We keep hearing from small soap makers who slice cured bars by hand and get wavy, uneven pieces. I'd like us to make them a benchtop soap bar cutter that runs on compressed air. One person slides the bar in with one hand and starts the cut with the other. Each slice has to be out of the way before the next feed, without anyone reaching in for it. We'd make about 200 a year. The soap makers run the machine themselves and pay for repairs, so it should come apart with hex keys, and any pneumatics dealer should stock the air parts.

Their moulds give bars 80 to 100 mm wide, up to 55 mm high and 350 mm long, about 2 kg. Slices run from 16 to 40 mm and weigh up to 0.25 kg. A hard bar takes about 300 N to cut, and a sticky slice up to 50 N to shift. I want 20 cuts a minute. They have 6 bar air on an 8 mm hose, and I want no electrics on a wet bench. Soap is alkaline and gets everywhere. Someone will also lean on whatever guides or covers the soap, so allow for 100 N by hand.

It has to fit a bench space of 450 x 700 mm under a shelf at 550 mm, tubes included, and weigh no more than 15 kg so that one person can move it. Build cost should stay under €500. We're a small shop working aluminium plate and bar. Our mill can't take anything much over half a metre, and there's no money for dies or moulds.

## Design

## What the soap asks for

The blade needs 300 N and must stay square to the bar. I count on 70 % of a cylinder's theoretical force, so at 6 bar the piston area must be at least 300 / (0.7 x 0.6) = 714 mm².

I bevel the blade on one side only, so that the slice gets a flat face. The bevel then pushes the blade sideways. I allow 200 N: on a 20° wedge without friction, that goes with 200 x tan 20° = 73 N of the cutting force. This is an assumption to test.

Twenty cuts a minute leaves 3 s for each, including the hand feed.

## Cutting, clearing and sequencing

| Choice | Option | Result |
|---|---|---|
| Blade drive | 32 mm single-rod cylinder | 338 N useful, but the rod can turn, so it needs guide posts and bushes that we must make and align |
| | Twin-rod, 2 x 20 mm | 264 N useful: too weak |
| | **Twin-rod, 2 x 25 mm** | 589 N theoretical, 412 N useful, guided by its own rods |
| Clearing the slice | Push it a full bar's width | A 100 mm stroke makes the cylinder 60 mm longer and the tray 60 mm wider, so the machine is about 490 mm wide |
| | **Push it just past the stop** | 40 mm stroke; the next feed carries the slice on |
| Starting the push | Pressure sequence valve | Can fire when a hard bar stalls the blade halfway |
| | **Valve tripped by the blade slide** | Fires only at the bottom of the cut; no wires |

The cost limit decides the first choice: two catalogue cylinders bring their own guides.

The bar slides along a fence, through a window in an upright plate, against a stop. The stop is 36 mm wide. The pusher moves the slice's left edge from x = 54.5 to 93.5, which is 1.5 mm past the stop's far side. The next feed then pushes that slice down the tray.

## Keeping the blade off the finger

The pusher's finger rests 2 mm in front of the blade, so sideways bending matters.

- **Blade:** it hangs 81 mm below its holder and is 150 mm wide and 3 mm thick. Its stiffness is 3EI/L³ = about 365 N/mm, so 200 N moves the edge about 0.55 mm.
- **Rods:** with the slide down, the two 12 mm rods stand 99 mm out of their bushes and add about 0.95 mm.
- **Sum:** 1.5 mm. A 2 mm blade would bend about 1.85 mm by itself, 2.8 mm with the rods, and touch the finger.

The blade holder screws straight onto the rods. The edge lands on a polyurethane strip set flush in the bed. With the slide down, a key reaches the five blade screws through 9 mm holes in the upright, and ±2 mm slots let the blade be set on the strip.

A baffle holds the slice down as the blade rises. Its rib hangs 62 mm over the bed, and the 80 mm stroke lifts the edge well above that, so a clinging slice is stripped off.

## Pushing slices of every thickness

The pusher has two 16 mm bores: 241 N theoretical, 169 N useful, against 50 N. Its shoe stops 3.5 mm short of the stop block, and a 10 mm finger reaches on behind the block's face. That finger covers the middle of slices up to 24 mm. From 26 mm a 12 mm pad goes on its front, so that the slice doesn't turn. When not in use, the pad is parked on the upright.

## Tripping the valve gently

An arm on the blade slide carries a sprung tappet. It presses with 33 N at rest and 53 N fully compressed, and the valve needs 26 N. The plunger takes 3 mm and the tappet then gives 1 mm, so the cylinder's bumpers end the stroke, not the valve. At that point the spring takes 38 N from the cut and leaves 374 N.

## Frame and settings

At a stall the blade lifts the upright with 589 N, 26 mm in front of its rear edge. The four M6 foot screws stand 10 mm from that edge: 589 x 26 / 10 / 4 = 383 N each, which is light for M6: 19 MPa on its 20.1 mm², where even the softest stainless screw (class 50) yields at 210 MPa.

| Setting | Range |
|---|---|
| Channel width | 78.5 to 106.5 mm |
| Slice thickness | 14 to 47 mm |
| Tray wall to extended finger | 93.5 to 109.5 mm |

## Pieces for 200 a year

Everything starts as plate, bar, sheet or stock angle. Holes run square to the faces and edges, and inside corners are rounded for the cutter.

| Piece | Material | Process |
|---|---|---|
| Base, 15 mm | 6061-T6 | laser blank, routed because 600 mm is too long for the mill, jig drilled, anodised |
| Upright, 20 mm | 6061-T6 | laser blank, milled, jig drilled, epoxy coated |
| Fence, tray wall | 6063-T6 | sawn 50 x 50 x 4 angle, milled, anodised |
| Guide bar | 6061-T6 | sawn, milled, anodised |
| Pusher finger, finger pad | 6061-T6 | milled, anodised |
| Outrigger, blade holder, striker arm, baffle block, pusher shoe, trip spacer | 6061-T6 | milled, epoxy coated |
| Stop block | acetal | milled |
| Blade | stainless 316 | laser, ground, passivated |
| Baffle, 3 mm | stainless 304 | laser, bent, then drilled and reamed, as the holes lie too near the bend to be cut first |
| Clamp plate | stainless 304 | laser |
| Tappet | stainless 303 | turned |
| Cutting strip | polyurethane rubber | cut from sheet |

## Air, without wires

The bought air parts are the two cylinders, a detented 5/2 hand valve, a 3/2 plunger valve, a lockable 3/2 shut-off valve for the supply hose, throttles, push-in fittings, silencers and 6 mm tube. Lever down feeds the top of the blade cylinder and the trip valve, which feeds the pusher. Lever up returns both. Throttles meter both blade strokes and the push; a 0.8 mm orifice meters the pusher's return. No tube is fixed to a moving part.

## Assembly and service

1. Dowel and screw the upright to the base, then add the outrigger.
2. Build the pusher and the blade head on the bench, and screw each on as a unit.
3. Fit the baffle, guides and stop.
4. Fit the valves, then the tubes. Each in-line throttle is joined to its tee on the bench, because their link tube is too short to bend in later.
5. Set the blade with the air off, then set the throttles.

In service, a worn strip is prised out and turned over. The baffle comes off with one screw.

## Check against the brief

- **Bar size, 80 to 100 x 55 x 350 mm:** met. The channel takes 78.5 to 106.5 mm, with 62 mm under the rib and 428 mm of bed behind the upright.
- **Slices of 16 to 40 mm:** met, though between 24 and 26 mm the finger pushes up to 1 mm beside the slice's middle.
- **Even slices:** not shown. At the assumed 200 N the edge moves up to 1.5 mm towards the slice, which gets that much thinner there. Test cuts must give the real side force; if slices come out uneven, the blade and its rods must be stiffened.
- **Cut, 300 N:** met at 6 bar, with 374 N left at the bottom. At 4 bar only 275 N is useful, too little for hard bars.
- **Slice push, 50 N:** met, with 169 N.
- **Slice out of the way:** not met. It still overlaps the next bar by 80 - 39 = 41 mm or more, and that bar shoves it on. A full push makes the machine too wide: can you accept this?
- **20 cuts a minute:** at 200 mm/s the strokes take 0.4 + 0.2 + 0.4 = 1.0 s of the 3 s. To be tested with an operator and the guard, which must be opened to empty the tray: a 350 mm bar fills its 150 mm more than twice.
- **100 N by hand:** not shown. The worst case is a hand on the baffle's free end, 102 mm from its first dowel hole. In 2 mm sheet that hole would see about 165 MPa against a yield of about 205, a thin margin. The baffle is therefore bent from 3 mm sheet, which sees about 115 MPa. Its 4 mm dowels are the weak point: they sit 15 mm apart, so the nearer one carries 100 x 117 / 15 = 780 N, about 9 mm out from the upright. Without help from the block and the screws' grip, that bends it at 780 x 9 / 6.3 = about 1100 MPa, far past yield, so the dowels must be thicker and further apart.
- **Space, 450 x 700 x 550 mm:** met without the guard, at about 410 x 600 x 480 mm with tubes.
- **Mass, 15 kg:** about 13 kg by estimate, also without the guard; to be weighed.
- **Air supply, no electrics:** met. The inlet takes the 8 mm hose, both valves on the machine are rated for 8 bar, and no part is electric.
- **One hand feeds, the other cuts:** the lever needs only one hand; whether the other can feed with the push block is to be tried once the guard is drawn.
- **Hex keys and dealer parts:** partly met. Hex keys undo the mounting screws and the air parts are catalogue types, but the threaded fittings need a spanner. Is that acceptable? Dealers must also confirm that they stock the air parts, the orifice fitting above all.
- **Alkaline soap:** to be tested. Strong alkali attacks anodising and, sooner, bare aluminium, so the upright, blade holder, shoe and the other pieces that aren't anodised have an epoxy coat. It is masked at holes and joints, so these pieces and the bed must still be wiped dry.
- **€500:** not costed. The self-guided cylinders, stock angle and absence of dies and moulds serve it, but parts, work and guard must be priced before release.

Weak spots:

- **No guard:** feeding with one hand rules out two-hand control, and there is no guard. The holder comes down to 4 mm above the baffle, and the striker arm to 6.5 mm above the trip valve: each can crush a finger. A guard must be added before anyone uses the machine: it must keep hands from blade, holder, striker arm and pusher on every side. A hole that lets the bar in would have to be 850 mm from the blade (ISO 13857), so the guard must cover bed and tray too and vent the machine when opened, with a push block worked from outside. Whether that fits within the 2 kg and the space left, and bears 100 N, is still to be checked.
- **No brake:** the blade may sink when the air is off. A lockable shut-off valve comes in the box; it goes in the supply hose, beside the bench space and within reach, and vents the machine. For cleaning, lock it shut, lift the slide by its striker arm and push the pin through the upright from the feed side, under the blade holder. The pin is an M8 x 50 cap screw, kept with the hex keys, in a 9 mm hole. It must come out, and the lever must be up, before the air goes back on.
- **Finger gap:** play in the blade's rod bushes and the finger's own lean under load can use up the 0.5 mm left between them. I test that first, but at a stall the pusher's rods alone let the finger lean about 0.6 mm, so its blade side must be milled back.
- **Offset push:** the finger pushes 37 mm to one side of its cylinder and 20 mm above it, a lever of 42 mm. At a stall that loads the bushes with 241 x 42 = 10.1 N m and leans the finger towards the blade. The moment that the cylinder's maker permits must be looked up; if it is lower, the pusher needs a bigger cylinder.

The model that follows doesn't have the guard and its push block yet. Don't release it until both are in.

design.py (build123d, millimetres) builds the pieces and their assembly, and ends with product, the parts list, where each made piece names the folder of its shop programs. Its other words: bodies: what moves as one, the first standing still; joins: how the copies of a body hold; joints: a tree, each at 0 in the pose drawn; holds_by: the pair that keeps a setting, or hand, or load; flexible: thin and springy; stops: copies that meet at the end of a range; loops: pins that close a linkage; followers: pushed along until they touch; springs: their two ends; cables: drawn only; order: each copy with the way it comes from, and how far; show: about six seconds of the product at work; along: threaded on before the wire is fixed; bends: pressed aside as the other moves; in_place: wound, tied or threaded where it sits; carries: the load of its use; yearly: how many are made in a year; spec: the ratings, loads, sizes and flows of such a product; drives: what moves each axis; tools: tool points with their payload. Part 1 of 3:

FILE: design.py
"""Benchtop pneumatic soap bar cutter: a blade slide and a side pusher, worked by one hand valve.

x runs across from the pusher to the tray wall, y from the tray's front edge to the feed end, z up from the bench.
"""
import math
from typing import NamedTuple

from build123d import *


# ---------------------------------------------------------------- standard parts
PITCH = {3: 0.5, 4: 0.7, 6: 1, 8: 1.25}  # metric coarse
TAP_DRILL = {3: 2.5, 4: 3.3, 6: 5, 8: 6.8}
CLEARANCE = {3: 3.4, 4: 4.5, 6: 6.6, 8: 9}
COUNTERBORE = {4: (8, 4.5), 6: (11, 6.5)}  # diameter, depth
CAP_HEAD = {3: (5.5, 2.5), 4: (7, 3), 6: (10, 5), 8: (13, 6)}  # ISO 4762: head, key
FLUSH_HEAD, COUNTERSINK = 13.44, 13.6  # ISO 10642 M6, and its seat
WASHER_4, WASHER_6, WASHER_8 = (4.3, 9, 0.8), (6.4, 12, 1.6), (8.4, 16, 1.6)  # ISO 7089: bore, outside, thickness
WIDE_WASHER_6, WIDE_WASHER_8 = (6.4, 18, 1.6), (8.4, 24, 2)  # ISO 7093
LOCK_WASHER = (6.1, 9.9, 1.6)  # DIN 7980
DOWEL_D, DOWEL_L = 5, 16  # ISO 2338
DOWEL_TIGHT, DOWEL_SLIP, DOWEL_DRILL = 4.97, 5.03, 4.8  # reamed holes and their pilot
DOWEL_FREE = 5.4  # the drilled hole for a pair's second dowel takes up the error in their pitch
DOWEL_DEPTH = DOWEL_L / 2 + 2
PIN_D, PIN_L = 4, 20  # ISO 2338: the baffle's dowels
PIN_TIGHT, PIN_SLIP, PIN_DRILL = 3.97, 4.07, 3.8  # reamed holes and their pilot
PIN_DEPTH = PIN_L / 2 + 2
RUN_OUT = 3  # a blind hole is drilled this much deeper than it is tapped
EDGE = 0.5  # chamfer round the faces of milled plates
LEAD_IN = 0.3  # chamfer at the mouths of tapped and reamed holes
M5 = (5, 0.8)  # air ports: diameter, pitch; the fittings' sealing rings are left out
G1_8 = (9.73, 0.907)  # ISO 228 G1/8
G1_4 = (13.16, 1.337)  # ISO 228 G1/4; the fittings' ISO 7 taper threads are drawn parallel
TUBE_D = 6  # polyurethane tube 6 x 4
HOSE_D = 8  # the customer's supply hose


class Twin(NamedTuple):
    """A twin-rod cylinder: mounting face on y = 0, rear face on z = 0, rods out at +z, ports at +x."""
    bore: float
    rod: float
    centres: float
    width: float
    thick: float
    length: float
    stroke: float
    gap: float  # from the body to the rods' ends, rods in
    rod_thread: int
    holes: tuple  # x, z: through the body, counterbored for M4


BLADE_CYL = Twin(25, 12, 34, 73, 30, 142, 80, 9, 6, ((0, 15), (-33, 75), (33, 75), (0, 127)))  # TDA 25 x 80: 161 long over its 10 mm rod plate, whose place the blade holder takes
PUSHER_CYL = Twin(16, 8, 24, 54, 21, 93, 40, 7, 4, ((0, 77), (-23, 48), (23, 48), (0, 17)))  # TDA 16 x 40; its last hole overhangs the outrigger
ROD_PLATE, ROD_PLATE_HOLES = (53, 20, 8), (-21, 21)  # the pusher's: width, height, thickness; M4
CYL_RECESS, CYL_PLUG, CYL_COVER, CYL_BUMPER = 4, 5, 18, 4  # lengths inside each bore
BUMPER_PLAY = 0.5  # round the rod
CYL_CLIP, CYL_SEAL = 1, 2  # circlip thickness, seal width
CYL_STEP, CYL_FLANGE, CYL_GROOVE = 0.5, 1, 0.6  # plugs and covers seat with a flange on a step of the bore
CYL_REAR_PORT, CYL_FRONT_PORT, CYL_PORT_TAP, CYL_DRILLING = 11, 24, 4.5, 2.5
PISTON_AT = CYL_RECESS + CYL_PLUG + CYL_BUMPER
RUNNING = 0.05  # radial play in the bought units
SQUEEZE = 0.15  # of their O-rings

# ---------------------------------------------------------------- base and outrigger
BED = 15  # the base's thickness, and so the height of the bed
BASE_L, BED_W = 600, 200
TRAY_L, TRAY_W = 150, 260
BASE_CORNER_R = 8
MIDDLE = BED_W / 2  # of the upright, window, blade and blade cylinder
STRIP_Y, STRIP_W, STRIP_L = 147.5, 8, 160  # the cutting strip, flush with the bed: polyurethane rubber of 90 Shore A
STRIP_T, STRIP_GRIP = 5, 0.2  # its groove is this much narrower; it is prised out and turned over when worn
GROOVE_W = STRIP_W - STRIP_GRIP
OUTRIGGER_L, OUTRIGGER_W, OUTRIGGER_Y = 93, 90, 44
OUTRIGGER_SCREWS, OUTRIGGER_DOWELS = (66, 113), (52, 127)  # y along the base's edge
OUTRIGGER_GRIP, OUTRIGGER_TAP = 48, 15

# ---------------------------------------------------------------- upright
UPRIGHT_Y, UPRIGHT_T, UPRIGHT_H = 152, 20, 365
UPRIGHT_BACK = UPRIGHT_Y + UPRIGHT_T
UPRIGHT_MID = UPRIGHT_Y + UPRIGHT_T / 2
WINDOW_W = 136
WINDOW_H, WINDOW_R = 72, 8  # the raised edge stands 8 above it
LEG_W = (BED_W - WINDOW_W) / 2
FOOT_DOWELS = (LEG_W / 2, BED_W - LEG_W / 2)
FOOT_SCREWS = [x + side * 9 for x in FOOT_DOWELS for side in (-1, 1)]
FOOT_TAP, SMALL_TAP, SHORT_TAP = 15, 13, 11  # thread depths: M6, and M4 for long and for short screws
ACCESS_D = 9  # holes through which a key reaches the blade's screws when the slide is down

# ---------------------------------------------------------------- feed channel and tray
ANGLE, ANGLE_T = 50, 4  # stock angle of the fence and the tray wall
FENCE_X, FENCE_Y = 4.5, UPRIGHT_Y + 1
FENCE_L = BASE_L - FENCE_Y
FENCE_NOTCH, FENCE_NOTCH_R = (LEG_W + 1 - FENCE_X, UPRIGHT_T), 3.5  # clears the upright's leg
FENCE_NOSE_R = 5  # the top corner beside the blade
FENCE_SCREW_X = 26
FEED_SCREWS = (246, 540)  # y of the fence's and the guide's screws
GUIDE_X, GUIDE_Y, GUIDE_W, GUIDE_T = 147, UPRIGHT_BACK + 2, 50, 12
GUIDE_L = BASE_L - GUIDE_Y
GUIDE_SCREW_X = GUIDE_X + GUIDE_W / 2
GUIDE_TRAVEL = 14  # each way: a channel of 78.5 to 106.5
SLOT_W = CLEARANCE[6]
WALL_X, WALL_Y, WALL_L = 187, 2, 143
WALL_SCREW_X, WALL_SCREWS = 221, (16, 115)
WALL_TRAVEL = GUIDE_TRAVEL + 2  # outward in its slots, as far as the guide is opened: 93.5 to 109.5 from the pushed finger
WALL_SPARE_HOLE = (185, WALL_SCREWS[1])  # open tapped hole, its edge just under the wall
BLANKED_HOLE = (181, 14)  # a second one, shut by a screw that lies flush so that the slices slide over it
STOP_X, STOP_Y, STOP_W, STOP_L, STOP_H = 56, 40, 36, 85, 50
STOP_SCREW = (STOP_X + STOP_W / 2, 70)
STOP_SPARE_HOLE = (STOP_SCREW[0], 39)
STOP_TRAVEL = (-26, 7)  # slices from 47 down to 14 mm, where the block is still 2 clear of the pusher's finger
STOP_SLOT_W, STOP_SLOT_MOUTH = 7, 11  # the slot's upper half runs this much further to the front
CLAMP_W, CLAMP_L, CLAMP_T, CLAMP_R = 30, 47, 2, 3
CLAMP_HOLE, CLAMP_HOLE_PITCH = 7, 22  # for slices over 41 the screw goes in the other hole, so that the plate stays behind the block's face

# ---------------------------------------------------------------- blade slide
BLADE_CYL_TOP = 336
BLADE_CYL_SCREWS = [(MIDDLE + x, BLADE_CYL_TOP - z) for x, z in BLADE_CYL.holes]
ROD_Y = UPRIGHT_Y - BLADE_CYL.thick / 2
HOLDER_X, HOLDER_Y, HOLDER_L, HOLDER_W, HOLDER_T = 3, 120, 165, 26, 10
ROD_SEAT = (BLADE_CYL.rod + 0.1, 1)  # diameter, depth: the rods' ends locate the holder
HOLDER_TOP = BLADE_CYL_TOP - BLADE_CYL.length - BLADE_CYL.gap + ROD_SEAT[1]
HOLDER_Z = HOLDER_TOP - HOLDER_T
SLIDE_PIN = (14, HOLDER_Z - 5)  # x, z: for cleaning, a loose M8 x 50 cap screw goes through the upright here, beside the blade, and holds the slide up
HOLDER_SCREWS = [(MIDDLE + side * BLADE_CYL.centres / 2, ROD_Y) for side in (-1, 1)]  # into the rods
BLADE_W, BLADE_H = 150, 94
BLADE_T, BLADE_BEVEL, BLADE_LAND = 3, 20, 0.1  # 316, left soft: it meets only soap and the strip; 360 N a mm sideways at the edge
BLADE_X, BLADE_Y, BLADE_Z = MIDDLE - BLADE_W / 2, HOLDER_Y + HOLDER_W, BED + BLADE_CYL.stroke
BLADE_SCREW_PITCH, BLADE_SET = 28, 2  # five screws; the blade is set this far up or down in its slots
BLADE_SCREWS, BLADE_SCREW_Z = [MIDDLE + k * BLADE_SCREW_PITCH for k in range(-2, 3)], HOLDER_Z + HOLDER_T / 2
STRIKER_X, STRIKER_Y, STRIKER_L, STRIKER_W, STRIKER_T = -26, 121, 62, 51, 15
STRIKER_ARM, STRIKER_R, STRIKER_INNER_R = 24.5, 22, 5.5
STRIKER_SCREWS = [(x, STRIKER_Y + 13) for x in (12.5, 28.5)]
BAFFLE_L, BAFFLE_W, BAFFLE_T, BAFFLE_R = 126, 21, 3, 2
BAFFLE_RIB, BAFFLE_MITRE, BAFFLE_BEND_R = 15, 8, 3  # turned down along the blade, 62 over the bed; its free end is mitred
BLOCK_W, BLOCK_H, BLOCK_T = 23, 33, 8  # packs the rib off the upright, 2 clear of the blade's face and end
BAFFLE_X, BAFFLE_Y, BAFFLE_Z = BED_W - BAFFLE_L, UPRIGHT_Y - BLOCK_T - BAFFLE_W, 89
BLOCK_X, BLOCK_Z = BED_W - BLOCK_W, BAFFLE_Z + BAFFLE_T - BAFFLE_RIB
BAFFLE_SCREW_X, BAFFLE_SCREW_Z = BLOCK_X + BLOCK_W / 2, BLOCK_Z + 4.5
BAFFLE_PINS = [BAFFLE_SCREW_X + side * 7.5 for side in (-1, 1)]  # through rib and block into the upright: they keep the baffle level
BLOCK_SCREWS, BLOCK_SCREW_Z = [BAFFLE_SCREW_X + side * 6 for side in (-1, 1)], BLOCK_Z + 28

# ---------------------------------------------------------------- sprung tappet under the striker arm
TAPPET_BUSH = (8, 10, 8)  # wrapped bush, pressed in flush: bore, outside (H7), length
TAPPET_D, TAPPET_FLANGE, TAPPET_FLANGE_T = TAPPET_BUSH[0] - 0.05, 9.4, 1
TAPPET_OUT, TAPPET_TRAVEL = 5.5, 4  # it stands this far under the arm, and can give this much
TAPPET_GIVE = 1  # at the end of the cut, once it has pressed the trip valve's plunger home
TAPPET_L = TAPPET_OUT + TAPPET_BUSH[2] + TAPPET_FLANGE_T
TAPPET_BORE, TAPPET_REAMED = (9.8, TAPPET_L - TAPPET_OUT + TAPPET_TRAVEL), TAPPET_BUSH[2] + 2  # diameter and depth as drilled; depth reamed
TAPPET_POCKET = (6.3, 13)  # diameter, depth
TAPPET_SPRING = (4.2, 6, TAPPET_POCKET[1] + TAPPET_TRAVEL)  # as fitted: it presses with 33 to 53 N, and the plunger needs 26 at 6 bar

# ---------------------------------------------------------------- pusher slide
PUSHER_X, PUSHER_Y = -110.5, 102  # rear face and centre line
PUSHER_Z = BED + PUSHER_CYL.thick / 2
PUSHER_SCREWS = [(PUSHER_X + z, PUSHER_Y + x) for x, z in PUSHER_CYL.holes[:3]]
SHOE_X = PUSHER_X + PUSHER_CYL.length + PUSHER_CYL.gap + ROD_PLATE[2]
SHOE_Y, SHOE_Z = 75, BED + 1
SHOE_L, SHOE_H, SHOE_T = 59, 59, 15
SHOE_STEP_L, SHOE_STEP_H, SHOE_R = 35, 27, 8
SHOE_SCREWS = [PUSHER_Y + x for x in ROD_PLATE_HOLES]
FINGER_L, FINGER_T = 56, 10  # its tip rests 1 behind the fence's face and ends 1.5 past the stop block
FINGER_Y = SHOE_Y + SHOE_L
FINGER_SCREWS = (38, 65)  # z
PAD_L, PAD_T = FINGER_L - SHOE_T, 12  # for slices of 26 and more the pad goes on the finger's front, against the shoe, and pushes them at their middle
PAD_SCREWS = [(PAD_L - 9, up) for up in (10, 30)]  # from the finger's tip and its lower edge
PAD_PARKED = (160, UPRIGHT_BACK, 130)  # for thinner slices its screws hold it on the upright's feed side

# ---------------------------------------------------------------- trip valve: 3/2 poppet, origin on top of its body
TRIP_T, TRIP_W, TRIP_H = 16, 27, 38
TRIP_STROKE, TRIP_BOSS, TRIP_STEM = 3, (9, 1.5), 5
TRIP_INLET, TRIP_OUTLET, TRIP_PORT_TAP = -27, -9, 6.5
TRIP_BORE, TRIP_CHAMBER, TRIP_SEAT, TRIP_CAP, TRIP_VENT = 6, 9, -21, 3, -6
TRIP_POPPET = 3
TRIP_HOLES, TRIP_HOLE_Z = (-9, 9), -18
SPACER_T, SPACER_W = 10, 30
SPACER_Y = 151
TRIP_PLUNGER = 5  # it stands this high
TRIP = (-SPACER_T - TRIP_T / 2, SPACER_Y + TRIP_W / 2, HOLDER_TOP - TAPPET_OUT - BLADE_CYL.stroke + TAPPET_GIVE + TRIP_STROKE - TRIP_PLUNGER)
TAPPET = (*TRIP[:2], HOLDER_TOP - TAPPET_OUT)
SPACER_H = 65  # it reaches below the valve, where a key gets at its screws
SPACER_Z = TRIP[2] - SPACER_H
SPACER_SCREWS = (SPACER_Z + 7.5, SPACER_Z + 19.5)  # z
SPACER_SET = 1.5  # each way in its slots; the valve switches fully and the tappet has travel left at either end
TRIP_SPRING = (TRIP_CAP - TRIP_H, TRIP_SEAT - TRIP_POPPET)  # its two seats

# ---------------------------------------------------------------- hand valve: 5/2 spool, origin on its mounting face at the inlet's height
VALVE = (18, UPRIGHT_Y, 345)
VALVE_W, VALVE_T, VALVE_L, VALVE_CAP, VALVE_HOUSING = 35, 22, 52, 8, 24
VALVE_HOLES = [(-12.5, z) for z in (-10.5, 10.5)]
VALVE_OUTLET, VALVE_EXHAUST, VALVE_PORT_TAP = 10.5, 18, 8
VALVE_END_SCREWS = [(13.5, -4.5), (-13.5, -17.5)]
SPOOL_Y = -VALVE_T / 2
SPOOL_BORE, SPOOL_WAIST, SPOOL_CHAMBER = 9, 5, 12
SPOOL_CHAMBERS = [(0, 5), (9, 5), (-9, 5), (17.5, 4), (-17.5, 4)]  # z and width: P, A, B and the exhausts
SPOOL_LANDS = [(21.2, 24.5), (5.8, 12.2), (-12.2, -5.8), (-44.5, -21.2)]
SPOOL_SEALS = (-22.5, -11, -7, 7, 11, 22.5)
SPOOL_GROOVE = (6.4, 1.8)  # root diameter, width
PIVOT_Y, PIVOT_Z = -23, -39.5
LEVER_ANGLE, LEVER_ARM, LEVER_L = 10, 12.2, 68
LEVER_STEM, LEVER_PIN = 5, 3
GRIP_FROM, GRIP_NECK, GRIP_D = 20, 13, 18
SPIGOT_D, SPIGOT_L, NUT_AF, NUT_T = 16, 5, 21, 3
BOOT_STEPS, BOOT_STEP_L, BOOT_WALL = (20, 17, 14), 5.6, 1
SPOOL_SHIFT = LEVER_ARM * math.sin(math.radians(LEVER_ANGLE))  # each way from the middle
DETENT_Z, DETENT_BALL, DETENT_DEPTH, DETENT_PLUG = -30, 3, 0.6, 3
DETENT_X = SPOOL_BORE / 2 - RUNNING - DETENT_DEPTH + DETENT_BALL / 2
DETENT_SPRING = (DETENT_X + DETENT_BALL / 2, VALVE_W / 2 - DETENT_PLUG)  # its two seats

# ---------------------------------------------------------------- fittings
COLLAR, BARB, INSERT = 3, 0.4, 12  # height and barb of a release collar; how far a tube goes in
PORT_FITTING = (M5, 4, 10.5, 10, 13, TUBE_D, 2.5)  # thread, its length, hexagon, its height, body height, tube, bore
ORIFICE_FITTING = (*PORT_FITTING[:-1], 0.8)  # on the pusher's rear port: holds its return to 200 mm/s
TRIP_FITTING = (G1_8, 6, 12, 9, 12, TUBE_D, 4)
INLET_FITTING = (G1_4, 7, 14, 7, 13, HOSE_D, 6)
FITTING_D, FITTING_BORE = 11.8, 3.8  # plastic bodies for 6 mm tube
SWIVEL_D, SWIVEL_L, NEEDLE = 7, 5, (4, 0.5)  # the spigot that a body swivels on; a throttle needle's thread
SWIVEL_GROOVE = (5.3, 1.3)  # root diameter, width
ELBOW_AXIS, ELBOW_REACH, ELBOW_HEX = 16.5, 22, (14, 6)
ELBOW_SWIVEL = 35  # the lower elbow leans out, past the upper one
SILENCER_HEX, SILENCER_L, SILENCER_D = (12, 4), 19, (9.5, 7.5)
THROTTLE_AXIS, THROTTLE_REACH, THROTTLE_H, THROTTLE_KNOB = 11.5, 20, 18, 27
TEE_ARM, INLINE_ARM, INLINE_KNOB = 19, 21, 19
LUG_AT, LUG_D, LUG_T, LUG_HOLE, LUG_TAP = 9, 8, 12, 3.2, 8  # the mounting eye of a tee or in-line throttle
SLEEVE_D, SHORT_SLEEVE, LONG_SLEEVE = 6, 3, 12  # they stand off the upright's feed side on these
TEE_A, TEE_B = (148, UPRIGHT_BACK + LONG_SLEEVE + LUG_T / 2, 275), (187, UPRIGHT_BACK + SHORT_SLEEVE + LUG_T / 2, 298)
INLINE_A, INLINE_B = ((x, y, z + 57) for x, y, z in (TEE_A, TEE_B))  # a throttle stands over each tee
LONG_LUGS, SHORT_LUGS = ([(tee[0] - LUG_AT, tee[1], z) for z in (tee[2] + LUG_AT, inline[2])] for tee, inline in ((TEE_A, INLINE_A), (TEE_B, INLINE_B)))
TIE_W, TIE_T, TIE_HEAD = 2.5, 0.8, (4.5, 4.5, 3.5)

UP = (Align.CENTER, Align.CENTER, Align.MIN)
DOWN = (Align.CENTER, Align.CENTER, Align.MAX)
LEFT, RIGHT, FRONT, BACK, BELOW, ABOVE = (-1, 0, 0), (1, 0, 0), (0, -1, 0), (0, 1, 0), (0, 0, -1), (0, 0, 1)


def at(point, way=(0, 0, 1), x=None):
    """A place whose z axis points along way."""
    return Location(Plane(origin=point, x_dir=x, z_dir=way))


def facing(way, points):
    """The mouths of holes in a face that looks along way."""
    return Locations(*(at(point, way) for point in points))


def tapped(d, depth=None):
    """Threads at the current locations: blind, or through if there is no depth."""
    CounterSinkHole(d / 2, d / 2 + LEAD_IN, depth, 90)
    if depth:
        Hole(TAP_DRILL[d] / 2, depth + RUN_OUT)


def dowelled(d, depth=None):
    """Dowel holes at the current locations: blind, or through if there is no depth."""
    CounterSinkHole(d / 2, d / 2 + LEAD_IN, depth, 90)


def sunk(d, depth=None):
    """Through holes at the current locations, counterbored for cap screws."""
    CounterBoreHole(CLEARANCE[d] / 2, COUNTERBORE[d][0] / 2, depth or COUNTERBORE[d][1])


def rims(plate):
    """The edges round a plate's two faces."""
    faces = plate.faces().sort_by(Axis.Z)
    return faces[0].edges() + faces[-1].edges()


def corner(sketch, x, y):
    return sketch.vertices().sort_by_distance((x, y, 0))[0]


# ================================================================ made pieces
def base_outline():
    with BuildSketch() as outline:
        Rectangle(BED_W, BASE_L, align=Align.MIN)
        Rectangle(TRAY_W, TRAY_L, align=Align.MIN)
        fillet(corner(outline, BED_W, TRAY_L), BASE_CORNER_R)
    return outline.sketch


BASE_M8 = [(FENCE_SCREW_X, y, BED) for y in FEED_SCREWS]
BASE_M6 = [(x, y, BED) for x, y in (STOP_SPARE_HOLE, STOP_SCREW, WALL_SPARE_HOLE, *((WALL_SCREW_X, y) for y in WALL_SCREWS),
                                    *((GUIDE_SCREW_X, y) for y in FEED_SCREWS))]
BASE_BLANKED = [(*BLANKED_HOLE, BED)]
BASE_DOWELS = [(x, UPRIGHT_MID, BED) for x in FOOT_DOWELS]
BASE_SUNK = [(x, UPRIGHT_MID, 0) for x in FOOT_SCREWS]
BASE_EDGE_M6 = [(0, y, BED / 2) for y in OUTRIGGER_SCREWS]
BASE_EDGE_DOWELS = [(0, y, BED / 2) for y in OUTRIGGER_DOWELS]


def make_base():
    with BuildPart() as base:
        extrude(base_outline(), amount=BED)
        chamfer(rims(base), EDGE)
        with BuildSketch(Plane.XY.offset(BED)):
            with Locations((MIDDLE, STRIP_Y)):
                SlotOverall(STRIP_L, GROOVE_W)
        extrude(amount=-STRIP_T, mode=Mode.SUBTRACT)
        with facing(ABOVE, BASE_M8):
            tapped(8)
        with facing(ABOVE, BASE_M6):
            tapped(6)
        with facing(ABOVE, BASE_BLANKED):
            CounterSinkHole(6 / 2, COUNTERSINK / 2, None, 90)
        with facing(ABOVE, BASE_DOWELS):
            dowelled(DOWEL_TIGHT)
        with facing(BELOW, BASE_SUNK):
            sunk(6)
        with facing(LEFT, BASE_EDGE_M6):
            tapped(6, OUTRIGGER_TAP)
        with facing(LEFT, BASE_EDGE_DOWELS):
            dowelled(DOWEL_TIGHT, DOWEL_DEPTH)
    return base.part


def strip_outline():
    with BuildSketch() as outline:
        SlotOverall(STRIP_L, STRIP_W)
    return outline.sketch


def make_cutting_strip():
    """The blade's edge lands on it."""
    with BuildPart() as strip:
        extrude(strip_outline(), amount=STRIP_T)
    return strip.part


OUTRIGGER_M4 = [(x + OUTRIGGER_L, y - OUTRIGGER_Y, BED) for x, y in PUSHER_SCREWS]
OUTRIGGER_SUNK = [(0, y - OUTRIGGER_Y, BED / 2) for y in OUTRIGGER_SCREWS]
OUTRIGGER_FREE, OUTRIGGER_REAMED = ([(OUTRIGGER_L, y - OUTRIGGER_Y, BED / 2)] for y in OUTRIGGER_DOWELS)


def make_outrigger():
    with BuildPart() as outrigger:
        Box(OUTRIGGER_L, OUTRIGGER_W, BED, align=Align.MIN)
        chamfer(rims(outrigger), EDGE)
        with facing(ABOVE, OUTRIGGER_M4):
            tapped(4)
        with facing(LEFT, OUTRIGGER_SUNK):
            sunk(6, OUTRIGGER_L - OUTRIGGER_GRIP)
        with facing(RIGHT, OUTRIGGER_REAMED):
            dowelled(DOWEL_SLIP, DOWEL_DEPTH)
            Hole(DOWEL_DRILL / 2, DOWEL_DEPTH + RUN_OUT)
        with facing(RIGHT, OUTRIGGER_FREE):
            dowelled(DOWEL_FREE, DOWEL_DEPTH)
    return outrigger.part


def upright_outline():
    with BuildSketch() as outline:
        Rectangle(BED_W, UPRIGHT_H, align=Align.MIN)
        with Locations((LEG_W, 0)):
            Rectangle(WINDOW_W, WINDOW_H, align=Align.MIN, mode=Mode.SUBTRACT)
        fillet([corner(outline, x, WINDOW_H) for x in (LEG_W, BED_W - LEG_W)], WINDOW_R)
    return outline.sketch


UPRIGHT_M4 = [(x, z - BED, UPRIGHT_T) for x, z in (*((VALVE[0] + x, VALVE[2] + z) for x, z in VALVE_HOLES), *BLADE_CYL_SCREWS,
                                                   *((x, BLOCK_SCREW_Z) for x in BLOCK_SCREWS), (BAFFLE_SCREW_X, BAFFLE_SCREW_Z))]
UPRIGHT_PINS = [(x, BAFFLE_SCREW_Z - BED, UPRIGHT_T) for x in BAFFLE_PINS]
UPRIGHT_ACCESS = [(x, BLADE_SCREW_Z - BLADE_CYL.stroke - BED, UPRIGHT_T) for x in BLADE_SCREWS]
UPRIGHT_SLIDE_PIN = [(SLIDE_PIN[0], SLIDE_PIN[1] - BED, UPRIGHT_T)]
UPRIGHT_BACK_M4 = [(PAD_PARKED[0] - PAD_L + back, PAD_PARKED[2] + up - BED, 0) for back, up in PAD_SCREWS]
UPRIGHT_EDGE_M4 = [(0, z - BED, UPRIGHT_T / 2) for z in SPACER_SCREWS]
UPRIGHT_FOOT_M6 = [(x, 0, UPRIGHT_T / 2) for x in FOOT_SCREWS]
UPRIGHT_REAMED, UPRIGHT_FREE = ([(x, 0, UPRIGHT_T / 2)] for x in FOOT_DOWELS)
UPRIGHT_M3 = [(x, z - BED, 0) for x, _, z in LONG_LUGS + SHORT_LUGS]


def make_upright():
    """Lies on its feed side, the feet on y = 0."""
    with BuildPart() as upright:
        extrude(upright_outline(), amount=UPRIGHT_T)
        chamfer(rims(upright), EDGE)
        with facing(ABOVE, UPRIGHT_M4):
            tapped(4, SMALL_TAP)
        with facing(ABOVE, UPRIGHT_PINS):
            dowelled(PIN_TIGHT, PIN_DEPTH)
            Hole(PIN_DRILL / 2, PIN_DEPTH + RUN_OUT)
        with facing(ABOVE, UPRIGHT_ACCESS):
            Hole(ACCESS_D / 2)
        with facing(ABOVE, UPRIGHT_SLIDE_PIN):
            Hole(CLEARANCE[8] / 2)
        with facing(BELOW, UPRIGHT_BACK_M4):
            tapped(4, SHORT_TAP)
        with facing(LEFT, UPRIGHT_EDGE_M4):
            tapped(4, SMALL_TAP)
        with facing(FRONT, UPRIGHT_FOOT_M6):
            tapped(6, FOOT_TAP)
        with facing(FRONT, UPRIGHT_REAMED):
            dowelled(DOWEL_SLIP, DOWEL_DEPTH)
        with facing(FRONT, UPRIGHT_FREE):
            dowelled(DOWEL_FREE, DOWEL_DEPTH)
        with facing(BELOW, UPRIGHT_M3):
            tapped(3, LUG_TAP)
    return upright.part


FENCE_HOLES = [(FENCE_X + ANGLE - x, BASE_L - y, ANGLE_T) for x, y, _ in BASE_M8]
FENCE_NOTCH_AT = (ANGLE - FENCE_NOTCH[0], FENCE_L - FENCE_NOTCH[1])  # its inner corner


def make_fence():
    """The heel of the angle lies along y, from the feed end; the flange points to +x."""
    with BuildPart() as fence:
        Box(ANGLE, FENCE_L, ANGLE_T, align=Align.MIN)
        Box(ANGLE_T, FENCE_L, ANGLE, align=Align.MIN)
        fillet(fence.edges().group_by(Axis.Z)[-1].sort_by(Axis.Y)[-1], FENCE_NOSE_R)
        with BuildSketch() as notch:
            with Locations(FENCE_NOTCH_AT):
                Rectangle(*FENCE_NOTCH, align=Align.MIN)
            fillet(corner(notch, *FENCE_NOTCH_AT), FENCE_NOTCH_R)
        extrude(amount=ANGLE_T, mode=Mode.SUBTRACT)
        with facing(ABOVE, FENCE_HOLES):
            Hole(CLEARANCE[8] / 2)
    return fence.part


WALL_SLOT = WALL_TRAVEL + 6  # overall: its ends stop on the screw
WALL_SLOTS = [(WALL_SCREW_X - WALL_X - WALL_TRAVEL / 2, y - WALL_Y) for y in WALL_SCREWS]


def make_tray_wall():
    """The heel of the angle lies along y; the flange points to +x."""
    with BuildPart() as wall:
        Box(ANGLE, WALL_L, ANGLE_T, align=Align.MIN)
        Box(ANGLE_T, WALL_L, ANGLE, align=Align.MIN)
        with BuildSketch():
            with Locations(*WALL_SLOTS):
                SlotOverall(WALL_SLOT, SLOT_W)
        extrude(amount=ANGLE_T, mode=Mode.SUBTRACT)
    return wall.part


GUIDE_SLOT = 2 * GUIDE_TRAVEL + 6  # overall: its ends stop on the screw
GUIDE_SLOTS = [(GUIDE_W / 2, y - GUIDE_Y) for y in FEED_SCREWS]


def make_guide_bar():
    with BuildPart() as guide:
        Box(GUIDE_W, GUIDE_L, GUIDE_T, align=Align.MIN)
        chamfer(guide.faces().sort_by(Axis.Z)[-1].edges(), EDGE)
        with BuildSketch():
            with Locations(*GUIDE_SLOTS):
                SlotOverall(GUIDE_SLOT, SLOT_W)
        extrude(amount=GUIDE_T, mode=Mode.SUBTRACT)
    return guide.part


STOP_SLOT = STOP_TRAVEL[1] - STOP_TRAVEL[0] + 6  # the lower half, whose ends stop on the screw
STOP_SLOT_AT = (STOP_W / 2, STOP_SCREW[1] - STOP_Y - sum(STOP_TRAVEL) / 2)
STOP_MOUTH, STOP_MOUTH_AT = STOP_SLOT + STOP_SLOT_MOUTH, (STOP_SLOT_AT[0], STOP_SLOT_AT[1] - STOP_SLOT_MOUTH / 2)


def make_stop_block():
    with BuildPart() as stop:
        Box(STOP_W, STOP_L, STOP_H, align=Align.MIN)
        chamfer(rims(stop), EDGE)
        with BuildSketch():
            with Locations(STOP_SLOT_AT):
                SlotOverall(STOP_SLOT, STOP_SLOT_W, rotation=90)
        extrude(amount=STOP_H, mode=Mode.SUBTRACT)
        with BuildSketch(Plane.XY.offset(STOP_H)):
            with Locations(STOP_MOUTH_AT):
                SlotOverall(STOP_MOUTH, STOP_SLOT_W, rotation=90)
        extrude(amount=-STOP_H / 2, mode=Mode.SUBTRACT)
    return stop.part


CLAMP_HOLES = [(0, side * CLAMP_HOLE_PITCH / 2) for side in (-1, 1)]


def make_clamp_plate():
    with BuildPart() as plate:
        with BuildSketch():
            RectangleRounded(CLAMP_W, CLAMP_L, CLAMP_R)
            with Locations(*CLAMP_HOLES):
                Circle(CLAMP_HOLE / 2, mode=Mode.SUBTRACT)
        extrude(amount=CLAMP_T)
    return plate.part


HOLDER_M6 = [(x - HOLDER_X, y - HOLDER_Y, HOLDER_T) for x, y in STRIKER_SCREWS]
HOLDER_SUNK = [(x - HOLDER_X, y - HOLDER_Y, 0) for x, y in HOLDER_SCREWS]
HOLDER_SEATS = [(x, y, HOLDER_T) for x, y, _ in HOLDER_SUNK]
HOLDER_EDGE_M4 = [(x - HOLDER_X, HOLDER_W, HOLDER_T / 2) for x in BLADE_SCREWS]


def make_blade_holder():
    """Screwed straight onto the cylinder's two rods."""
    with BuildPart() as holder:
        Box(HOLDER_L, HOLDER_W, HOLDER_T, align=Align.MIN)
        chamfer(rims(holder), EDGE)
        with facing(ABOVE, HOLDER_M6):
            tapped(6)
        with facing(BELOW, HOLDER_SUNK):
            sunk(6)
        with facing(ABOVE, HOLDER_SEATS):
            Hole(ROD_SEAT[0] / 2, ROD_SEAT[1])
        with facing(BACK, HOLDER_EDGE_M4):
            tapped(4, SHORT_TAP)
    return holder.part


BLADE_SLOTS = [(BLADE_X + BLADE_W - x, BLADE_SCREW_Z - BLADE_Z) for x in BLADE_SCREWS]


def make_blade():
    """Lies on its flat side, the edge on y = 0. The flat side faces the slice; the bevel shoves the free bar back.

    It is set with the air off and the slide down: it rests on the cutting strip, and its screws are tightened through the upright.
    Under air the cylinder's bumpers give half a millimetre, and the edge bites that far into the strip.
    """
    bevel_l = (BLADE_T - BLADE_LAND) / math.tan(math.radians(BLADE_BEVEL))
    with BuildPart() as blade:
        with BuildSketch(Plane.YZ):
            Polygon((0, 0), (BLADE_H, 0), (BLADE_H, BLADE_T), (bevel_l, BLADE_T), (0, BLADE_LAND), align=None)
        extrude(amount=BLADE_W)
        with BuildSketch():
            with Locations(*BLADE_SLOTS):
                SlotCenterToCenter(2 * BLADE_SET, CLEARANCE[4], rotation=90)
        extrude(amount=BLADE_T, mode=Mode.SUBTRACT)
    return blade.part


def striker_outline():
    with BuildSketch() as outline:
        Rectangle(STRIKER_L, STRIKER_ARM, align=Align.MIN)
        Rectangle(STRIKER_ARM, STRIKER_W, align=Align.MIN)
        fillet(corner(outline, 0, 0), STRIKER_R)
        fillet(corner(outline, STRIKER_ARM, STRIKER_ARM), STRIKER_INNER_R)
    return outline.sketch


STRIKER_HOLES = [(x - STRIKER_X, y - STRIKER_Y, STRIKER_T) for x, y in STRIKER_SCREWS]
STRIKER_BORE = [(TAPPET[0] - STRIKER_X, TAPPET[1] - STRIKER_Y, 0)]


def make_striker_arm():
    """Rides on the blade holder, round the upright's edge, and carries the tappet that presses the trip valve."""
    with BuildPart() as striker:
        extrude(striker_outline(), amount=STRIKER_T)
        chamfer(rims(striker), EDGE)
        with facing(ABOVE, STRIKER_HOLES):
            Hole(CLEARANCE[6] / 2)
        with facing(BELOW, STRIKER_BORE):
            dowelled(TAPPET_BUSH[1], TAPPET_REAMED)
            Hole(TAPPET_BORE[0] / 2, TAPPET_BORE[1])
    return striker.part


def make_tappet():
    """Stands on the face that meets the plunger; its spring holds its flange on the bush."""
    with BuildPart() as tappet:
        Cylinder(TAPPET_D / 2, TAPPET_L, align=UP)
        chamfer(tappet.faces().sort_by(Axis.Z)[0].edges(), LEAD_IN)
        with Locations((0, 0, TAPPET_L)):
            Cylinder(TAPPET_FLANGE / 2, TAPPET_FLANGE_T, align=DOWN)
            Hole(TAPPET_POCKET[0] / 2, TAPPET_POCKET[1])
    return tappet.part


BAFFLE_HOLES, BAFFLE_REAMED = ([(x - BAFFLE_X, BAFFLE_W, BAFFLE_SCREW_Z - BAFFLE_Z) for x in places] for places in ([BAFFLE_SCREW_X], BAFFLE_PINS))


def make_baffle():
    """Strips the slice off the rising blade; its rib is dowelled and screwed to the upright's right leg."""
    with BuildPart() as baffle:
        with BuildSketch(Plane.YZ) as section:
            Rectangle(BAFFLE_W, BAFFLE_T, align=Align.MIN)
            with Locations((BAFFLE_W, BAFFLE_T)):
                Rectangle(BAFFLE_T, BAFFLE_RIB, align=Align.MAX)
            fillet(corner(section, BAFFLE_W - BAFFLE_T, 0), BAFFLE_BEND_R)
            fillet(corner(section, BAFFLE_W, BAFFLE_T), BAFFLE_BEND_R + BAFFLE_T)
        extrude(amount=BAFFLE_L)
        fillet(baffle.edges().filter_by(Axis.Z).sort_by_distance((0, 0, 0))[0], BAFFLE_R)
        chamfer(baffle.edges().group_by(Axis.Z)[0].sort_by(Axis.X)[0], BAFFLE_MITRE)
        with facing(BACK, BAFFLE_HOLES):
            Hole(CLEARANCE[4] / 2)
        with facing(BACK, BAFFLE_REAMED):
            dowelled(PIN_SLIP)
    return baffle.part


BLOCK_HOLES = [(x - BLOCK_X, z - BLOCK_Z, BLOCK_T) for x, z in ((BAFFLE_SCREW_X, BAFFLE_SCREW_Z), *((x, BLOCK_SCREW_Z) for x in BLOCK_SCREWS))]
BLOCK_REAMED = [(x - BLOCK_X, BAFFLE_SCREW_Z - BLOCK_Z, BLOCK_T) for x in BAFFLE_PINS]


def make_baffle_block():
    """Lies on the face that meets the upright; it stays there when the baffle comes off for cleaning."""
    with BuildPart() as block:
        Box(BLOCK_W, BLOCK_H, BLOCK_T, align=Align.MIN)
        chamfer(rims(block), EDGE)
        with facing(ABOVE, BLOCK_HOLES):
            Hole(CLEARANCE[4] / 2)
        with facing(ABOVE, BLOCK_REAMED):
            dowelled(PIN_SLIP)
    return block.part


def shoe_outline():
    with BuildSketch() as outline:
        Rectangle(SHOE_L, SHOE_H, align=Align.MIN)
        with Locations((0, SHOE_STEP_H)):
            Rectangle(SHOE_STEP_L, SHOE_H, align=Align.MIN, mode=Mode.SUBTRACT)
        fillet(corner(outline, SHOE_STEP_L, SHOE_STEP_H), SHOE_R)
    return outline.sketch


SHOE_SUNK = [(y - SHOE_Y, PUSHER_Z - SHOE_Z, SHOE_T) for y in SHOE_SCREWS]
SHOE_EDGE_M4 = [(SHOE_L, z - SHOE_Z, SHOE_T / 2) for z in FINGER_SCREWS]


def make_pusher_shoe():
    """Lies on the face that meets the rod plate."""
    with BuildPart() as shoe:
        extrude(shoe_outline(), amount=SHOE_T)
        chamfer(rims(shoe), EDGE)
        with facing(ABOVE, SHOE_SUNK):
            sunk(4)
        with facing(RIGHT, SHOE_EDGE_M4):
            tapped(4, SMALL_TAP)
    return shoe.part


FINGER_SUNK = [(FINGER_L - SHOE_T / 2, z - SHOE_Z, FINGER_T) for z in FINGER_SCREWS]
FINGER_M4 = [(back, up, 0) for back, up in PAD_SCREWS]


def make_pusher_finger():
    """Lies on the face that meets the shoe; its end at x = 0 pushes the slice."""
    with BuildPart() as finger:
        Box(FINGER_L, SHOE_H, FINGER_T, align=Align.MIN)
        chamfer(rims(finger), EDGE)
        with facing(ABOVE, FINGER_SUNK):
            sunk(4)
        with facing(BELOW, FINGER_M4):
            tapped(4)
    return finger.part


PAD_SUNK = [(PAD_L - back, up, PAD_T) for back, up in PAD_SCREWS]


def make_finger_pad():
    """Lies on the face that meets the finger; its end at x = 0 butts on the shoe."""
    with BuildPart() as pad:
        Box(PAD_L, SHOE_H, PAD_T, align=Align.MIN)
        chamfer(rims(pad), EDGE)
        with facing(ABOVE, PAD_SUNK):
            sunk(4)
    return pad.part


SPACER_SLOTS = [(SPACER_Y + SPACER_W - UPRIGHT_MID, z - SPACER_Z) for z in SPACER_SCREWS]
SPACER_M3 = [(SPACER_Y + SPACER_W - TRIP[1] - y, SPACER_H + TRIP_HOLE_Z, SPACER_T) for y in TRIP_HOLES]


def make_trip_spacer():
    """Lies on the face that meets the upright."""
    with BuildPart() as spacer:
        Box(SPACER_W, SPACER_H, SPACER_T, align=Align.MIN)
        chamfer(rims(spacer), EDGE)
        with BuildSketch():
            with Locations(*SPACER_SLOTS):
                SlotCenterToCenter(2 * SPACER_SET, CLEARANCE[4], rotation=90)
        extrude(amount=SPACER_T, mode=Mode.SUBTRACT)
        with facing(ABOVE, SPACER_M3):
            tapped(3)
    return spacer.part


# ================================================================ bought: fasteners
def make_ring(bore, outside, length):
    """Washers, bushes, bumpers, magnets and springs, standing on z = 0."""
    with BuildPart() as ring:
        Cylinder(outside / 2, length, align=UP)
        Hole(bore / 2)
    return ring.part


def make_seal(root, face):
    """An O-ring about z = 0: it lies on its groove's root diameter, and the face that it seals squeezes it."""
    cord = (face - root) / 2 / (1 - SQUEEZE)
    with BuildPart() as seal:
        Torus((root + cord) / 2, abs(cord) / 2)
    return seal.part


def shank(screw, d, length):
    Cylinder(d / 2, length, align=DOWN)
    chamfer(screw.faces().sort_by(Axis.Z)[0].edges(), min(0.12 * d, 0.6))


def make_cap_screw(d, length):
    head, key = CAP_HEAD[d]
    with BuildPart() as screw:
        Cylinder(head / 2, d, align=UP)
        chamfer(screw.faces().sort_by(Axis.Z)[-1].edges(), d / 10)
        shank(screw, d, length)
        with BuildSketch(Plane.XY.offset(d)):
            RegularPolygon(key / 2, 6, major_radius=False)
        extrude(amount=-0.55 * d, mode=Mode.SUBTRACT)
    return screw.part


def make_button_screw(d=4, length=12, head=7.6, high=2.2, key=2.5):
    with BuildPart() as screw:
        Cylinder(head / 2, high, align=UP)
        fillet(screw.faces().sort_by(Axis.Z)[-1].edges(), high - 0.3)
        shank(screw, d, length)
        with BuildSketch(Plane.XY.offset(high)):
            RegularPolygon(key / 2, 6, major_radius=False)
        extrude(amount=-0.6 * high, mode=Mode.SUBTRACT)
    return screw.part


def make_flush_screw(d=6, length=12, key=4):
    high = (FLUSH_HEAD - d) / 2
    with BuildPart() as screw:
        Cone(d / 2, FLUSH_HEAD / 2, high, align=DOWN)
        shank(screw, d, length)
        with BuildSketch():
            RegularPolygon(key / 2, 6, major_radius=False)
        extrude(amount=-0.7 * high, mode=Mode.SUBTRACT)
    return screw.part


def make_pan_screw(length, d=3, head=5.6, high=2.4):
    with BuildPart() as screw:
        Cylinder(head / 2, high, align=UP)
        fillet(screw.faces().sort_by(Axis.Z)[-1].edges(), high / 2)
        shank(screw, d, length)
        with Locations((0, 0, high)), PolarLocations(0, 2, angular_range=180):  # cross recess
            Box(d, d / 4, high / 2, align=DOWN, mode=Mode.SUBTRACT)
    return screw.part


def make_hexagon_screw(d, length, flats, high):
    with BuildPart() as screw:
        with BuildSketch():
            RegularPolygon(flats / 2, 6, major_radius=False)
        extrude(amount=high)
        chamfer(screw.faces().sort_by(Axis.Z)[-1].edges(), high / 10)
        shank(screw, d, length)
    return screw.part


def make_lock_washer():
    bore, outside, thick = LOCK_WASHER
    with BuildPart() as washer:
        add(make_ring(bore, outside, thick))
        with Locations(Location((outside / 2, 0, thick / 2), (30, 0, 0))):  # the slanting split
            Box(outside / 2, 0.3, 4 * thick, mode=Mode.SUBTRACT)
    return washer.part


def make_wrapped_bush(bore, outside, length):
    with BuildPart() as bush:
        add(make_ring(bore, outside, length))
        chamfer(bush.edges().filter_by(GeomType.CIRCLE), (outside - bore) / 10)
        with Locations((0, -outside / 2)):  # the joint
            Box(0.2, outside, length, align=UP, mode=Mode.SUBTRACT)
    return bush.part


def make_pin(d, length):
    with BuildPart() as pin:
        Cylinder(d / 2, length, align=UP)
        chamfer(pin.edges().filter_by(GeomType.CIRCLE), d / 10)
    return pin.part


# ================================================================ bought: twin-rod cylinders
def bores(c, z=0):
    return [(side * c.centres / 2, c.thick / 2, z) for side in (-1, 1)]


def ports(c):
    """Rear port, front port."""
    return [at((c.width / 2, c.thick / 2, z), (1, 0, 0), (0, 0, 1)) for z in (CYL_REAR_PORT, c.length - CYL_FRONT_PORT)]


def clip_seats(c):
    return CYL_RECESS - CYL_CLIP, c.length - CYL_RECESS


def cover_at(c):
    return c.length - CYL_RECESS - CYL_COVER


def piston_length(c):
    return cover_at(c) - CYL_BUMPER - c.stroke - PISTON_AT


def make_cylinder_body(c):
    slot, slot_mouth, slot_depth = 7.5, 4.5, 4  # T-slots and sensor slots
    with BuildPart() as body:
        with BuildSketch() as section:
            Rectangle(c.width, c.thick, align=(Align.CENTER, Align.MIN))
            chamfer(section.vertices(), EDGE)
            with Locations(*((x, y) for x, y, _ in bores(c))):
                Circle(c.bore / 2, mode=Mode.SUBTRACT)
            if c is BLADE_CYL:
                for y, way in ((0, 1), (c.thick, -1)):
                    with Locations((0, y)):
                        Rectangle(slot_mouth, slot_depth, mode=Mode.SUBTRACT)
                    with Locations((0, y + way * 0.7 * slot_depth)):
                        Rectangle(slot, 0.6 * slot_depth, mode=Mode.SUBTRACT)
                with Locations((-c.width / 2, c.thick / 2)):
                    Rectangle(slot_depth / 2, slot + 1, mode=Mode.SUBTRACT)
            else:
                with Locations((0, c.thick)):
                    Rectangle(slot, 1, mode=Mode.SUBTRACT)
                with Locations((-c.width / 2, 0.55 * c.thick)):
                    Rectangle(slot_depth - 1, slot_mouth, mode=Mode.SUBTRACT)
        extrude(amount=c.length)
        with Locations(*bores(c), *bores(c, c.length)):
            Hole(c.bore / 2 + CYL_STEP, CYL_RECESS + CYL_FLANGE)
        with Locations(*(p for z in clip_seats(c) for p in bores(c, z))):  # circlip grooves
            Cylinder(c.bore / 2 + CYL_STEP + CYL_GROOVE, CYL_CLIP, align=UP, mode=Mode.SUBTRACT)
        with Locations(*ports(c)):
            Hole(M5[0] / 2, CYL_PORT_TAP)
            Hole(CYL_DRILLING / 2, (c.width + c.centres) / 2)  # on through the web to the second bore
        with Locations(*(at((x, c.thick, z), (0, 1, 0)) for x, z in c.holes)):
            CounterBoreHole(2.15, 3.7, COUNTERBORE[4][1])
    return body.part


def groove(c, z, width=CYL_SEAL):
    """A seal's groove round a plug, cover or piston."""
    with Locations((0, 0, z - width / 2)):
        add(make_ring(c.bore - 3, c.bore + 1, width), mode=Mode.SUBTRACT)


def make_rear_plug(c):
    with BuildPart() as plug:
        Cylinder(c.bore / 2, CYL_PLUG, align=UP)
        Cylinder(c.bore / 2 + CYL_STEP, CYL_FLANGE, align=UP)
        groove(c, CYL_PLUG / 2)
        Cylinder(c.rod / 2 + BUMPER_PLAY / 2, CYL_PLUG + CYL_BUMPER / 2, align=UP)  # carries the bumper
    return plug.part


BUSH_L, BUSH_WALL = 12, 1
ROD_SEAL_AT = BUSH_L + 3


def make_front_cover(c):
    with BuildPart() as cover:
        Cylinder(c.bore / 2, CYL_COVER, align=UP)
        with Locations((0, 0, CYL_COVER)):
            Cylinder(c.bore / 2 + CYL_STEP, CYL_FLANGE, align=DOWN)
        groove(c, CYL_PLUG / 2)
        Hole(c.rod / 2 + 0.2)
        Cylinder(c.rod / 2 + BUSH_WALL, BUSH_L, align=UP, mode=Mode.SUBTRACT)
        with Locations((0, 0, ROD_SEAL_AT)):
            Cylinder(c.rod / 2 + 2, CYL_SEAL + 1, mode=Mode.SUBTRACT)
    return cover.part


def make_circlip(c):
    with BuildPart() as clip:
        add(make_ring(c.bore - 1, c.bore + 2 * (CYL_STEP + CYL_GROOVE), CYL_CLIP))
        with Locations((-c.bore / 2, 0)):
            Box(c.bore / 2, c.bore / 4, 3 * CYL_CLIP, mode=Mode.SUBTRACT)
    return clip.part


MAGNET_L = 3


def make_piston(c):
    length = piston_length(c)
    with BuildPart() as piston:
        Cylinder(c.bore / 2 - RUNNING, length, align=UP)
        groove(c, length / 4, CYL_SEAL + 1)
        groove(c, 0.7 * length, MAGNET_L)
        with Locations((0, 0, length)):
            Hole(c.rod / 2 - 1, length - 2)
    return piston.part


ROD_SCREW_L = 12


def rod_length(c):
    return c.length + c.gap - PISTON_AT - piston_length(c)


def make_rod(c):
    """From its spigot in the piston to its tapped end."""
    length = rod_length(c)
    with BuildPart() as rod:
        Cylinder(c.rod / 2, length, align=UP)
        Cylinder(c.rod / 2 - 1, piston_length(c) - 2, align=DOWN)
        with Locations((0, 0, length)):
            Hole(c.rod_thread / 2, ROD_SCREW_L)
    return rod.part


REST_SCREW = (4, 6, 7, 5)  # screwed home, where it leaves the whole stroke: thread, length, hexagon, height
REST_SCREW_Y = 5
ROD_PLATE_M4 = [*((x, 0) for x in ROD_PLATE_HOLES), (0, REST_SCREW_Y)]


def make_rod_plate():
    c, (width, high, thick) = PUSHER_CYL, ROD_PLATE
    with BuildPart() as plate:
        Box(width, high, thick, align=UP)
        chamfer(plate.edges().filter_by(Axis.Z), 1)
        with Locations(*((x, 0, thick) for x, _, _ in bores(c))):
            CounterBoreHole(c.rod_thread / 2 + 0.1, CAP_HEAD[c.rod_thread][0] / 2 + 0.2, c.rod_thread)
        with Locations(*ROD_PLATE_M4):
            Hole(4 / 2)
    return plate.part


# ================================================================ bought: hand valve
def valve_port(side, z, x=(0, 0, 1)):
    """side -1: inlet and exhausts; +1: outlets."""
    return at((side * VALVE_W / 2, SPOOL_Y, z), (side, 0, 0), x)


VALVE_PORTS = [(-1, 0, G1_4), (1, VALVE_OUTLET, G1_4), (1, -VALVE_OUTLET, G1_4), (-1, VALVE_EXHAUST, G1_8), (-1, -VALVE_EXHAUST, G1_8)]
VALVE_BLOCK = (Align.CENTER, Align.MAX, Align.MIN)
END_SCREW_SINK, END_SCREW_TAP, END_SCREW_L = 2.6, 6, (10, 26)

def make_valve_body():
    with BuildPart() as body:
        with Locations((0, 0, -VALVE_L / 2)):
            Box(VALVE_W, VALVE_T, VALVE_L, align=VALVE_BLOCK)
        chamfer(body.edges().filter_by(Axis.Z), EDGE)
        with Locations((0, SPOOL_Y)):
            Hole(SPOOL_BORE / 2)
        for (side, z, thread), (chamber, width) in zip(VALVE_PORTS, SPOOL_CHAMBERS):
            with Locations((0, SPOOL_Y, chamber)):
                Cylinder(SPOOL_CHAMBER / 2, width, mode=Mode.SUBTRACT)
            with Locations(valve_port(side, z)):
                Hole(thread[0] / 2, VALVE_PORT_TAP)
            with Locations(valve_port(side, chamber)):
                Hole(width / 2 - 0.1, VALVE_W / 2)
        with Locations(*(at((x, 0, z), (0, 1, 0)) for x, z in VALVE_HOLES)):
            Hole(2.15)
        with Locations(*((x, y, side * VALVE_L / 2) for x, y in VALVE_END_SCREWS for side in (-1, 1))):
            Hole(3 / 2, END_SCREW_TAP)
    return body.part


def make_valve_cap():
    with BuildPart() as cap:
        Box(VALVE_W, VALVE_T, VALVE_CAP, align=VALVE_BLOCK)
        chamfer(cap.edges().group_by(Axis.Z)[-1] + cap.edges().filter_by(Axis.Z), EDGE)
        with Locations((0, SPOOL_Y)):
            Hole(SPOOL_BORE / 2, VALVE_CAP / 2)  # room for the spool's end
        with Locations(*((x, y, VALVE_CAP) for x, y in VALVE_END_SCREWS)):
            CounterBoreHole(1.6, 3, END_SCREW_SINK)
    return cap.part


def detent_mouths():
    return [at((side * VALVE_W / 2, SPOOL_Y, DETENT_Z), (side, 0, 0)) for side in (-1, 1)]


def make_lever_housing():
    bottom = -VALVE_L / 2 - VALVE_HOUSING
    with BuildPart() as housing:
        with Locations((0, 0, bottom)):
            Box(VALVE_W, VALVE_T, VALVE_HOUSING, align=VALVE_BLOCK)
        chamfer(housing.edges().group_by(Axis.Z)[0] + housing.edges().filter_by(Axis.Z), EDGE)
        with Locations(at((0, -VALVE_T, PIVOT_Z), (0, -1, 0))):
            Cylinder(SPIGOT_D / 2, SPIGOT_L, align=UP)
            Hole(SPIGOT_D / 2 - 3, VALVE_T / 2)  # the lever swings in here
        with Locations((0, SPOOL_Y, -VALVE_L / 2)):
            Hole(SPOOL_BORE / 2, VALVE_HOUSING - 2)
        with Locations(at((0, PIVOT_Y, PIVOT_Z), (1, 0, 0))):
            Hole(LEVER_PIN / 2)
        with Locations(at((0, SPOOL_Y, DETENT_Z), (1, 0, 0))):
            Hole(DETENT_BALL / 2 + RUNNING)
        with Locations(*detent_mouths()):
            Hole(4 / 2, DETENT_PLUG)
        with Locations(*(at((x, y, bottom), (0, 0, -1)) for x, y in VALVE_END_SCREWS)):
            CounterBoreHole(1.6, 3, END_SCREW_SINK)
    return housing.part


def make_valve_nut():
    with BuildPart() as nut:
        with BuildSketch():
            RegularPolygon(NUT_AF / 2, 6, major_radius=False)
            Circle(SPIGOT_D / 2, mode=Mode.SUBTRACT)
        extrude(amount=NUT_T)
    return nut.part


def make_boot():
    """Stands on the nut; each fold is set off to follow the lever."""
    lean = math.tan(math.radians(LEVER_ANGLE))
    with BuildPart() as boot:
        for k, d in enumerate(BOOT_STEPS):
            with Locations((0, k * BOOT_STEP_L * lean * 1.4, k * BOOT_STEP_L)):
                Cylinder(d / 2, BOOT_STEP_L, align=UP)
            fillet(boot.faces().sort_by(Axis.Z)[-1].edges(), 0.3 if k < 2 else 1.5)
        for k, d in enumerate(BOOT_STEPS):
            with Locations((0, k * BOOT_STEP_L * lean * 1.4, k * BOOT_STEP_L - BOOT_WALL)):
                Cylinder(min(d / 2 - BOOT_WALL, SPIGOT_D / 2), BOOT_STEP_L, align=UP, mode=Mode.SUBTRACT)
        with Locations(Location((0, 0, PIVOT_Y + VALVE_T - NUT_T + 2), (-LEVER_ANGLE, 0, 0))):
            Hole(LEVER_STEM / 2, LEVER_L)
    return boot.part


def make_spool():
    radius = SPOOL_BORE / 2 - RUNNING
    with BuildPart() as spool:
        Cylinder(SPOOL_WAIST / 2, 2 * SPOOL_LANDS[0][1])
        for low, high in SPOOL_LANDS:
            with Locations((0, 0, low)):
                Cylinder(radius, high - low, align=UP)
        with Locations(*((0, 0, z - SPOOL_GROOVE[1] / 2) for z in SPOOL_SEALS)):
            add(make_ring(SPOOL_GROOVE[0], SPOOL_CHAMBER, SPOOL_GROOVE[1]), mode=Mode.SUBTRACT)
        with Locations(*((0, 0, DETENT_Z + side * SPOOL_SHIFT) for side in (-1, 1))):
            Torus(DETENT_X + 0.5, DETENT_BALL / 2 + 0.5, mode=Mode.SUBTRACT)
        with Locations(at((0, 0, PIVOT_Z), (0, 1, 0))):  # takes the lever's ball
            Hole(LEVER_STEM / 2 + RUNNING)
    return spool.part


def make_lever():
    """The pivot is the x axis; the grip is at +z."""
    with BuildPart() as lever:
        Cylinder(LEVER_STEM / 2, LEVER_L / 2, align=UP)
        Cylinder(LEVER_PIN / 2, LEVER_ARM, align=DOWN)
        with Locations((0, 0, -LEVER_ARM)):
            Sphere(LEVER_STEM / 2)
        with Locations(at((0, 0, 0), (1, 0, 0))):
            Cylinder(LEVER_PIN + 0.2, 2 * LEVER_PIN)
            Hole(LEVER_PIN / 2 + RUNNING)
    return lever.part


def make_grip():
    crown = LEVER_L - GRIP_D / 2
    with BuildPart() as grip:
        with BuildSketch(Plane.XZ):
            with BuildLine():
                Polyline((0, LEVER_L), (0, LEVER_L / 2), (LEVER_STEM / 2, LEVER_L / 2), (LEVER_STEM / 2, GRIP_FROM), (GRIP_NECK / 2, GRIP_FROM))
                RadiusArc((GRIP_NECK / 2, GRIP_FROM), (GRIP_D / 2, crown), -400)
                RadiusArc((GRIP_D / 2, crown), (0, LEVER_L), -GRIP_D / 2)
            make_face()
        revolve(axis=Axis.Z)
    return grip.part


def make_ball(d):
    with BuildPart() as ball:
        Sphere(d / 2)
    return ball.part


# ================================================================ bought: trip valve
def trip_port(z):
    return at((0, TRIP_W / 2, z), (0, 1, 0), (1, 0, 0))


def make_trip_body():
    with BuildPart() as body:
        Box(TRIP_T, TRIP_W, TRIP_H, align=DOWN)
        chamfer(body.edges().filter_by(Axis.Z), EDGE)
        Cylinder(TRIP_BOSS[0] / 2, TRIP_BOSS[1], align=UP)
        Hole(TRIP_STEM / 2 + RUNNING)
        with Locations((0, 0, -1)):
            Cylinder(TRIP_BORE / 2, TRIP_H, align=DOWN, mode=Mode.SUBTRACT)
        with Locations((0, 0, TRIP_SEAT)):
            Cylinder(TRIP_CHAMBER / 2, TRIP_H, align=DOWN, mode=Mode.SUBTRACT)
        for z, inner in ((TRIP_INLET, TRIP_INLET), (TRIP_OUTLET, TRIP_OUTLET - 3)):
            with Locations(trip_port(z)):
                Hole(G1_8[0] / 2, TRIP_PORT_TAP)
            with Locations(trip_port(inner)):
                Hole(3 / 2, TRIP_W / 2)
        with Locations(at((0, -TRIP_W / 2, TRIP_VENT), (0, -1, 0))):  # vents the pusher while the plunger is out
            Hole(1, TRIP_W / 2)
        with Locations(*(at((0, y, TRIP_HOLE_Z), (1, 0, 0)) for y in TRIP_HOLES)):
            Hole(CLEARANCE[3] / 2)
        with Locations(*((0, y) for y in TRIP_HOLES)):  # for a roller or button head, unused
            Hole(TAP_DRILL[3] / 2, 2.5)
    return body.part
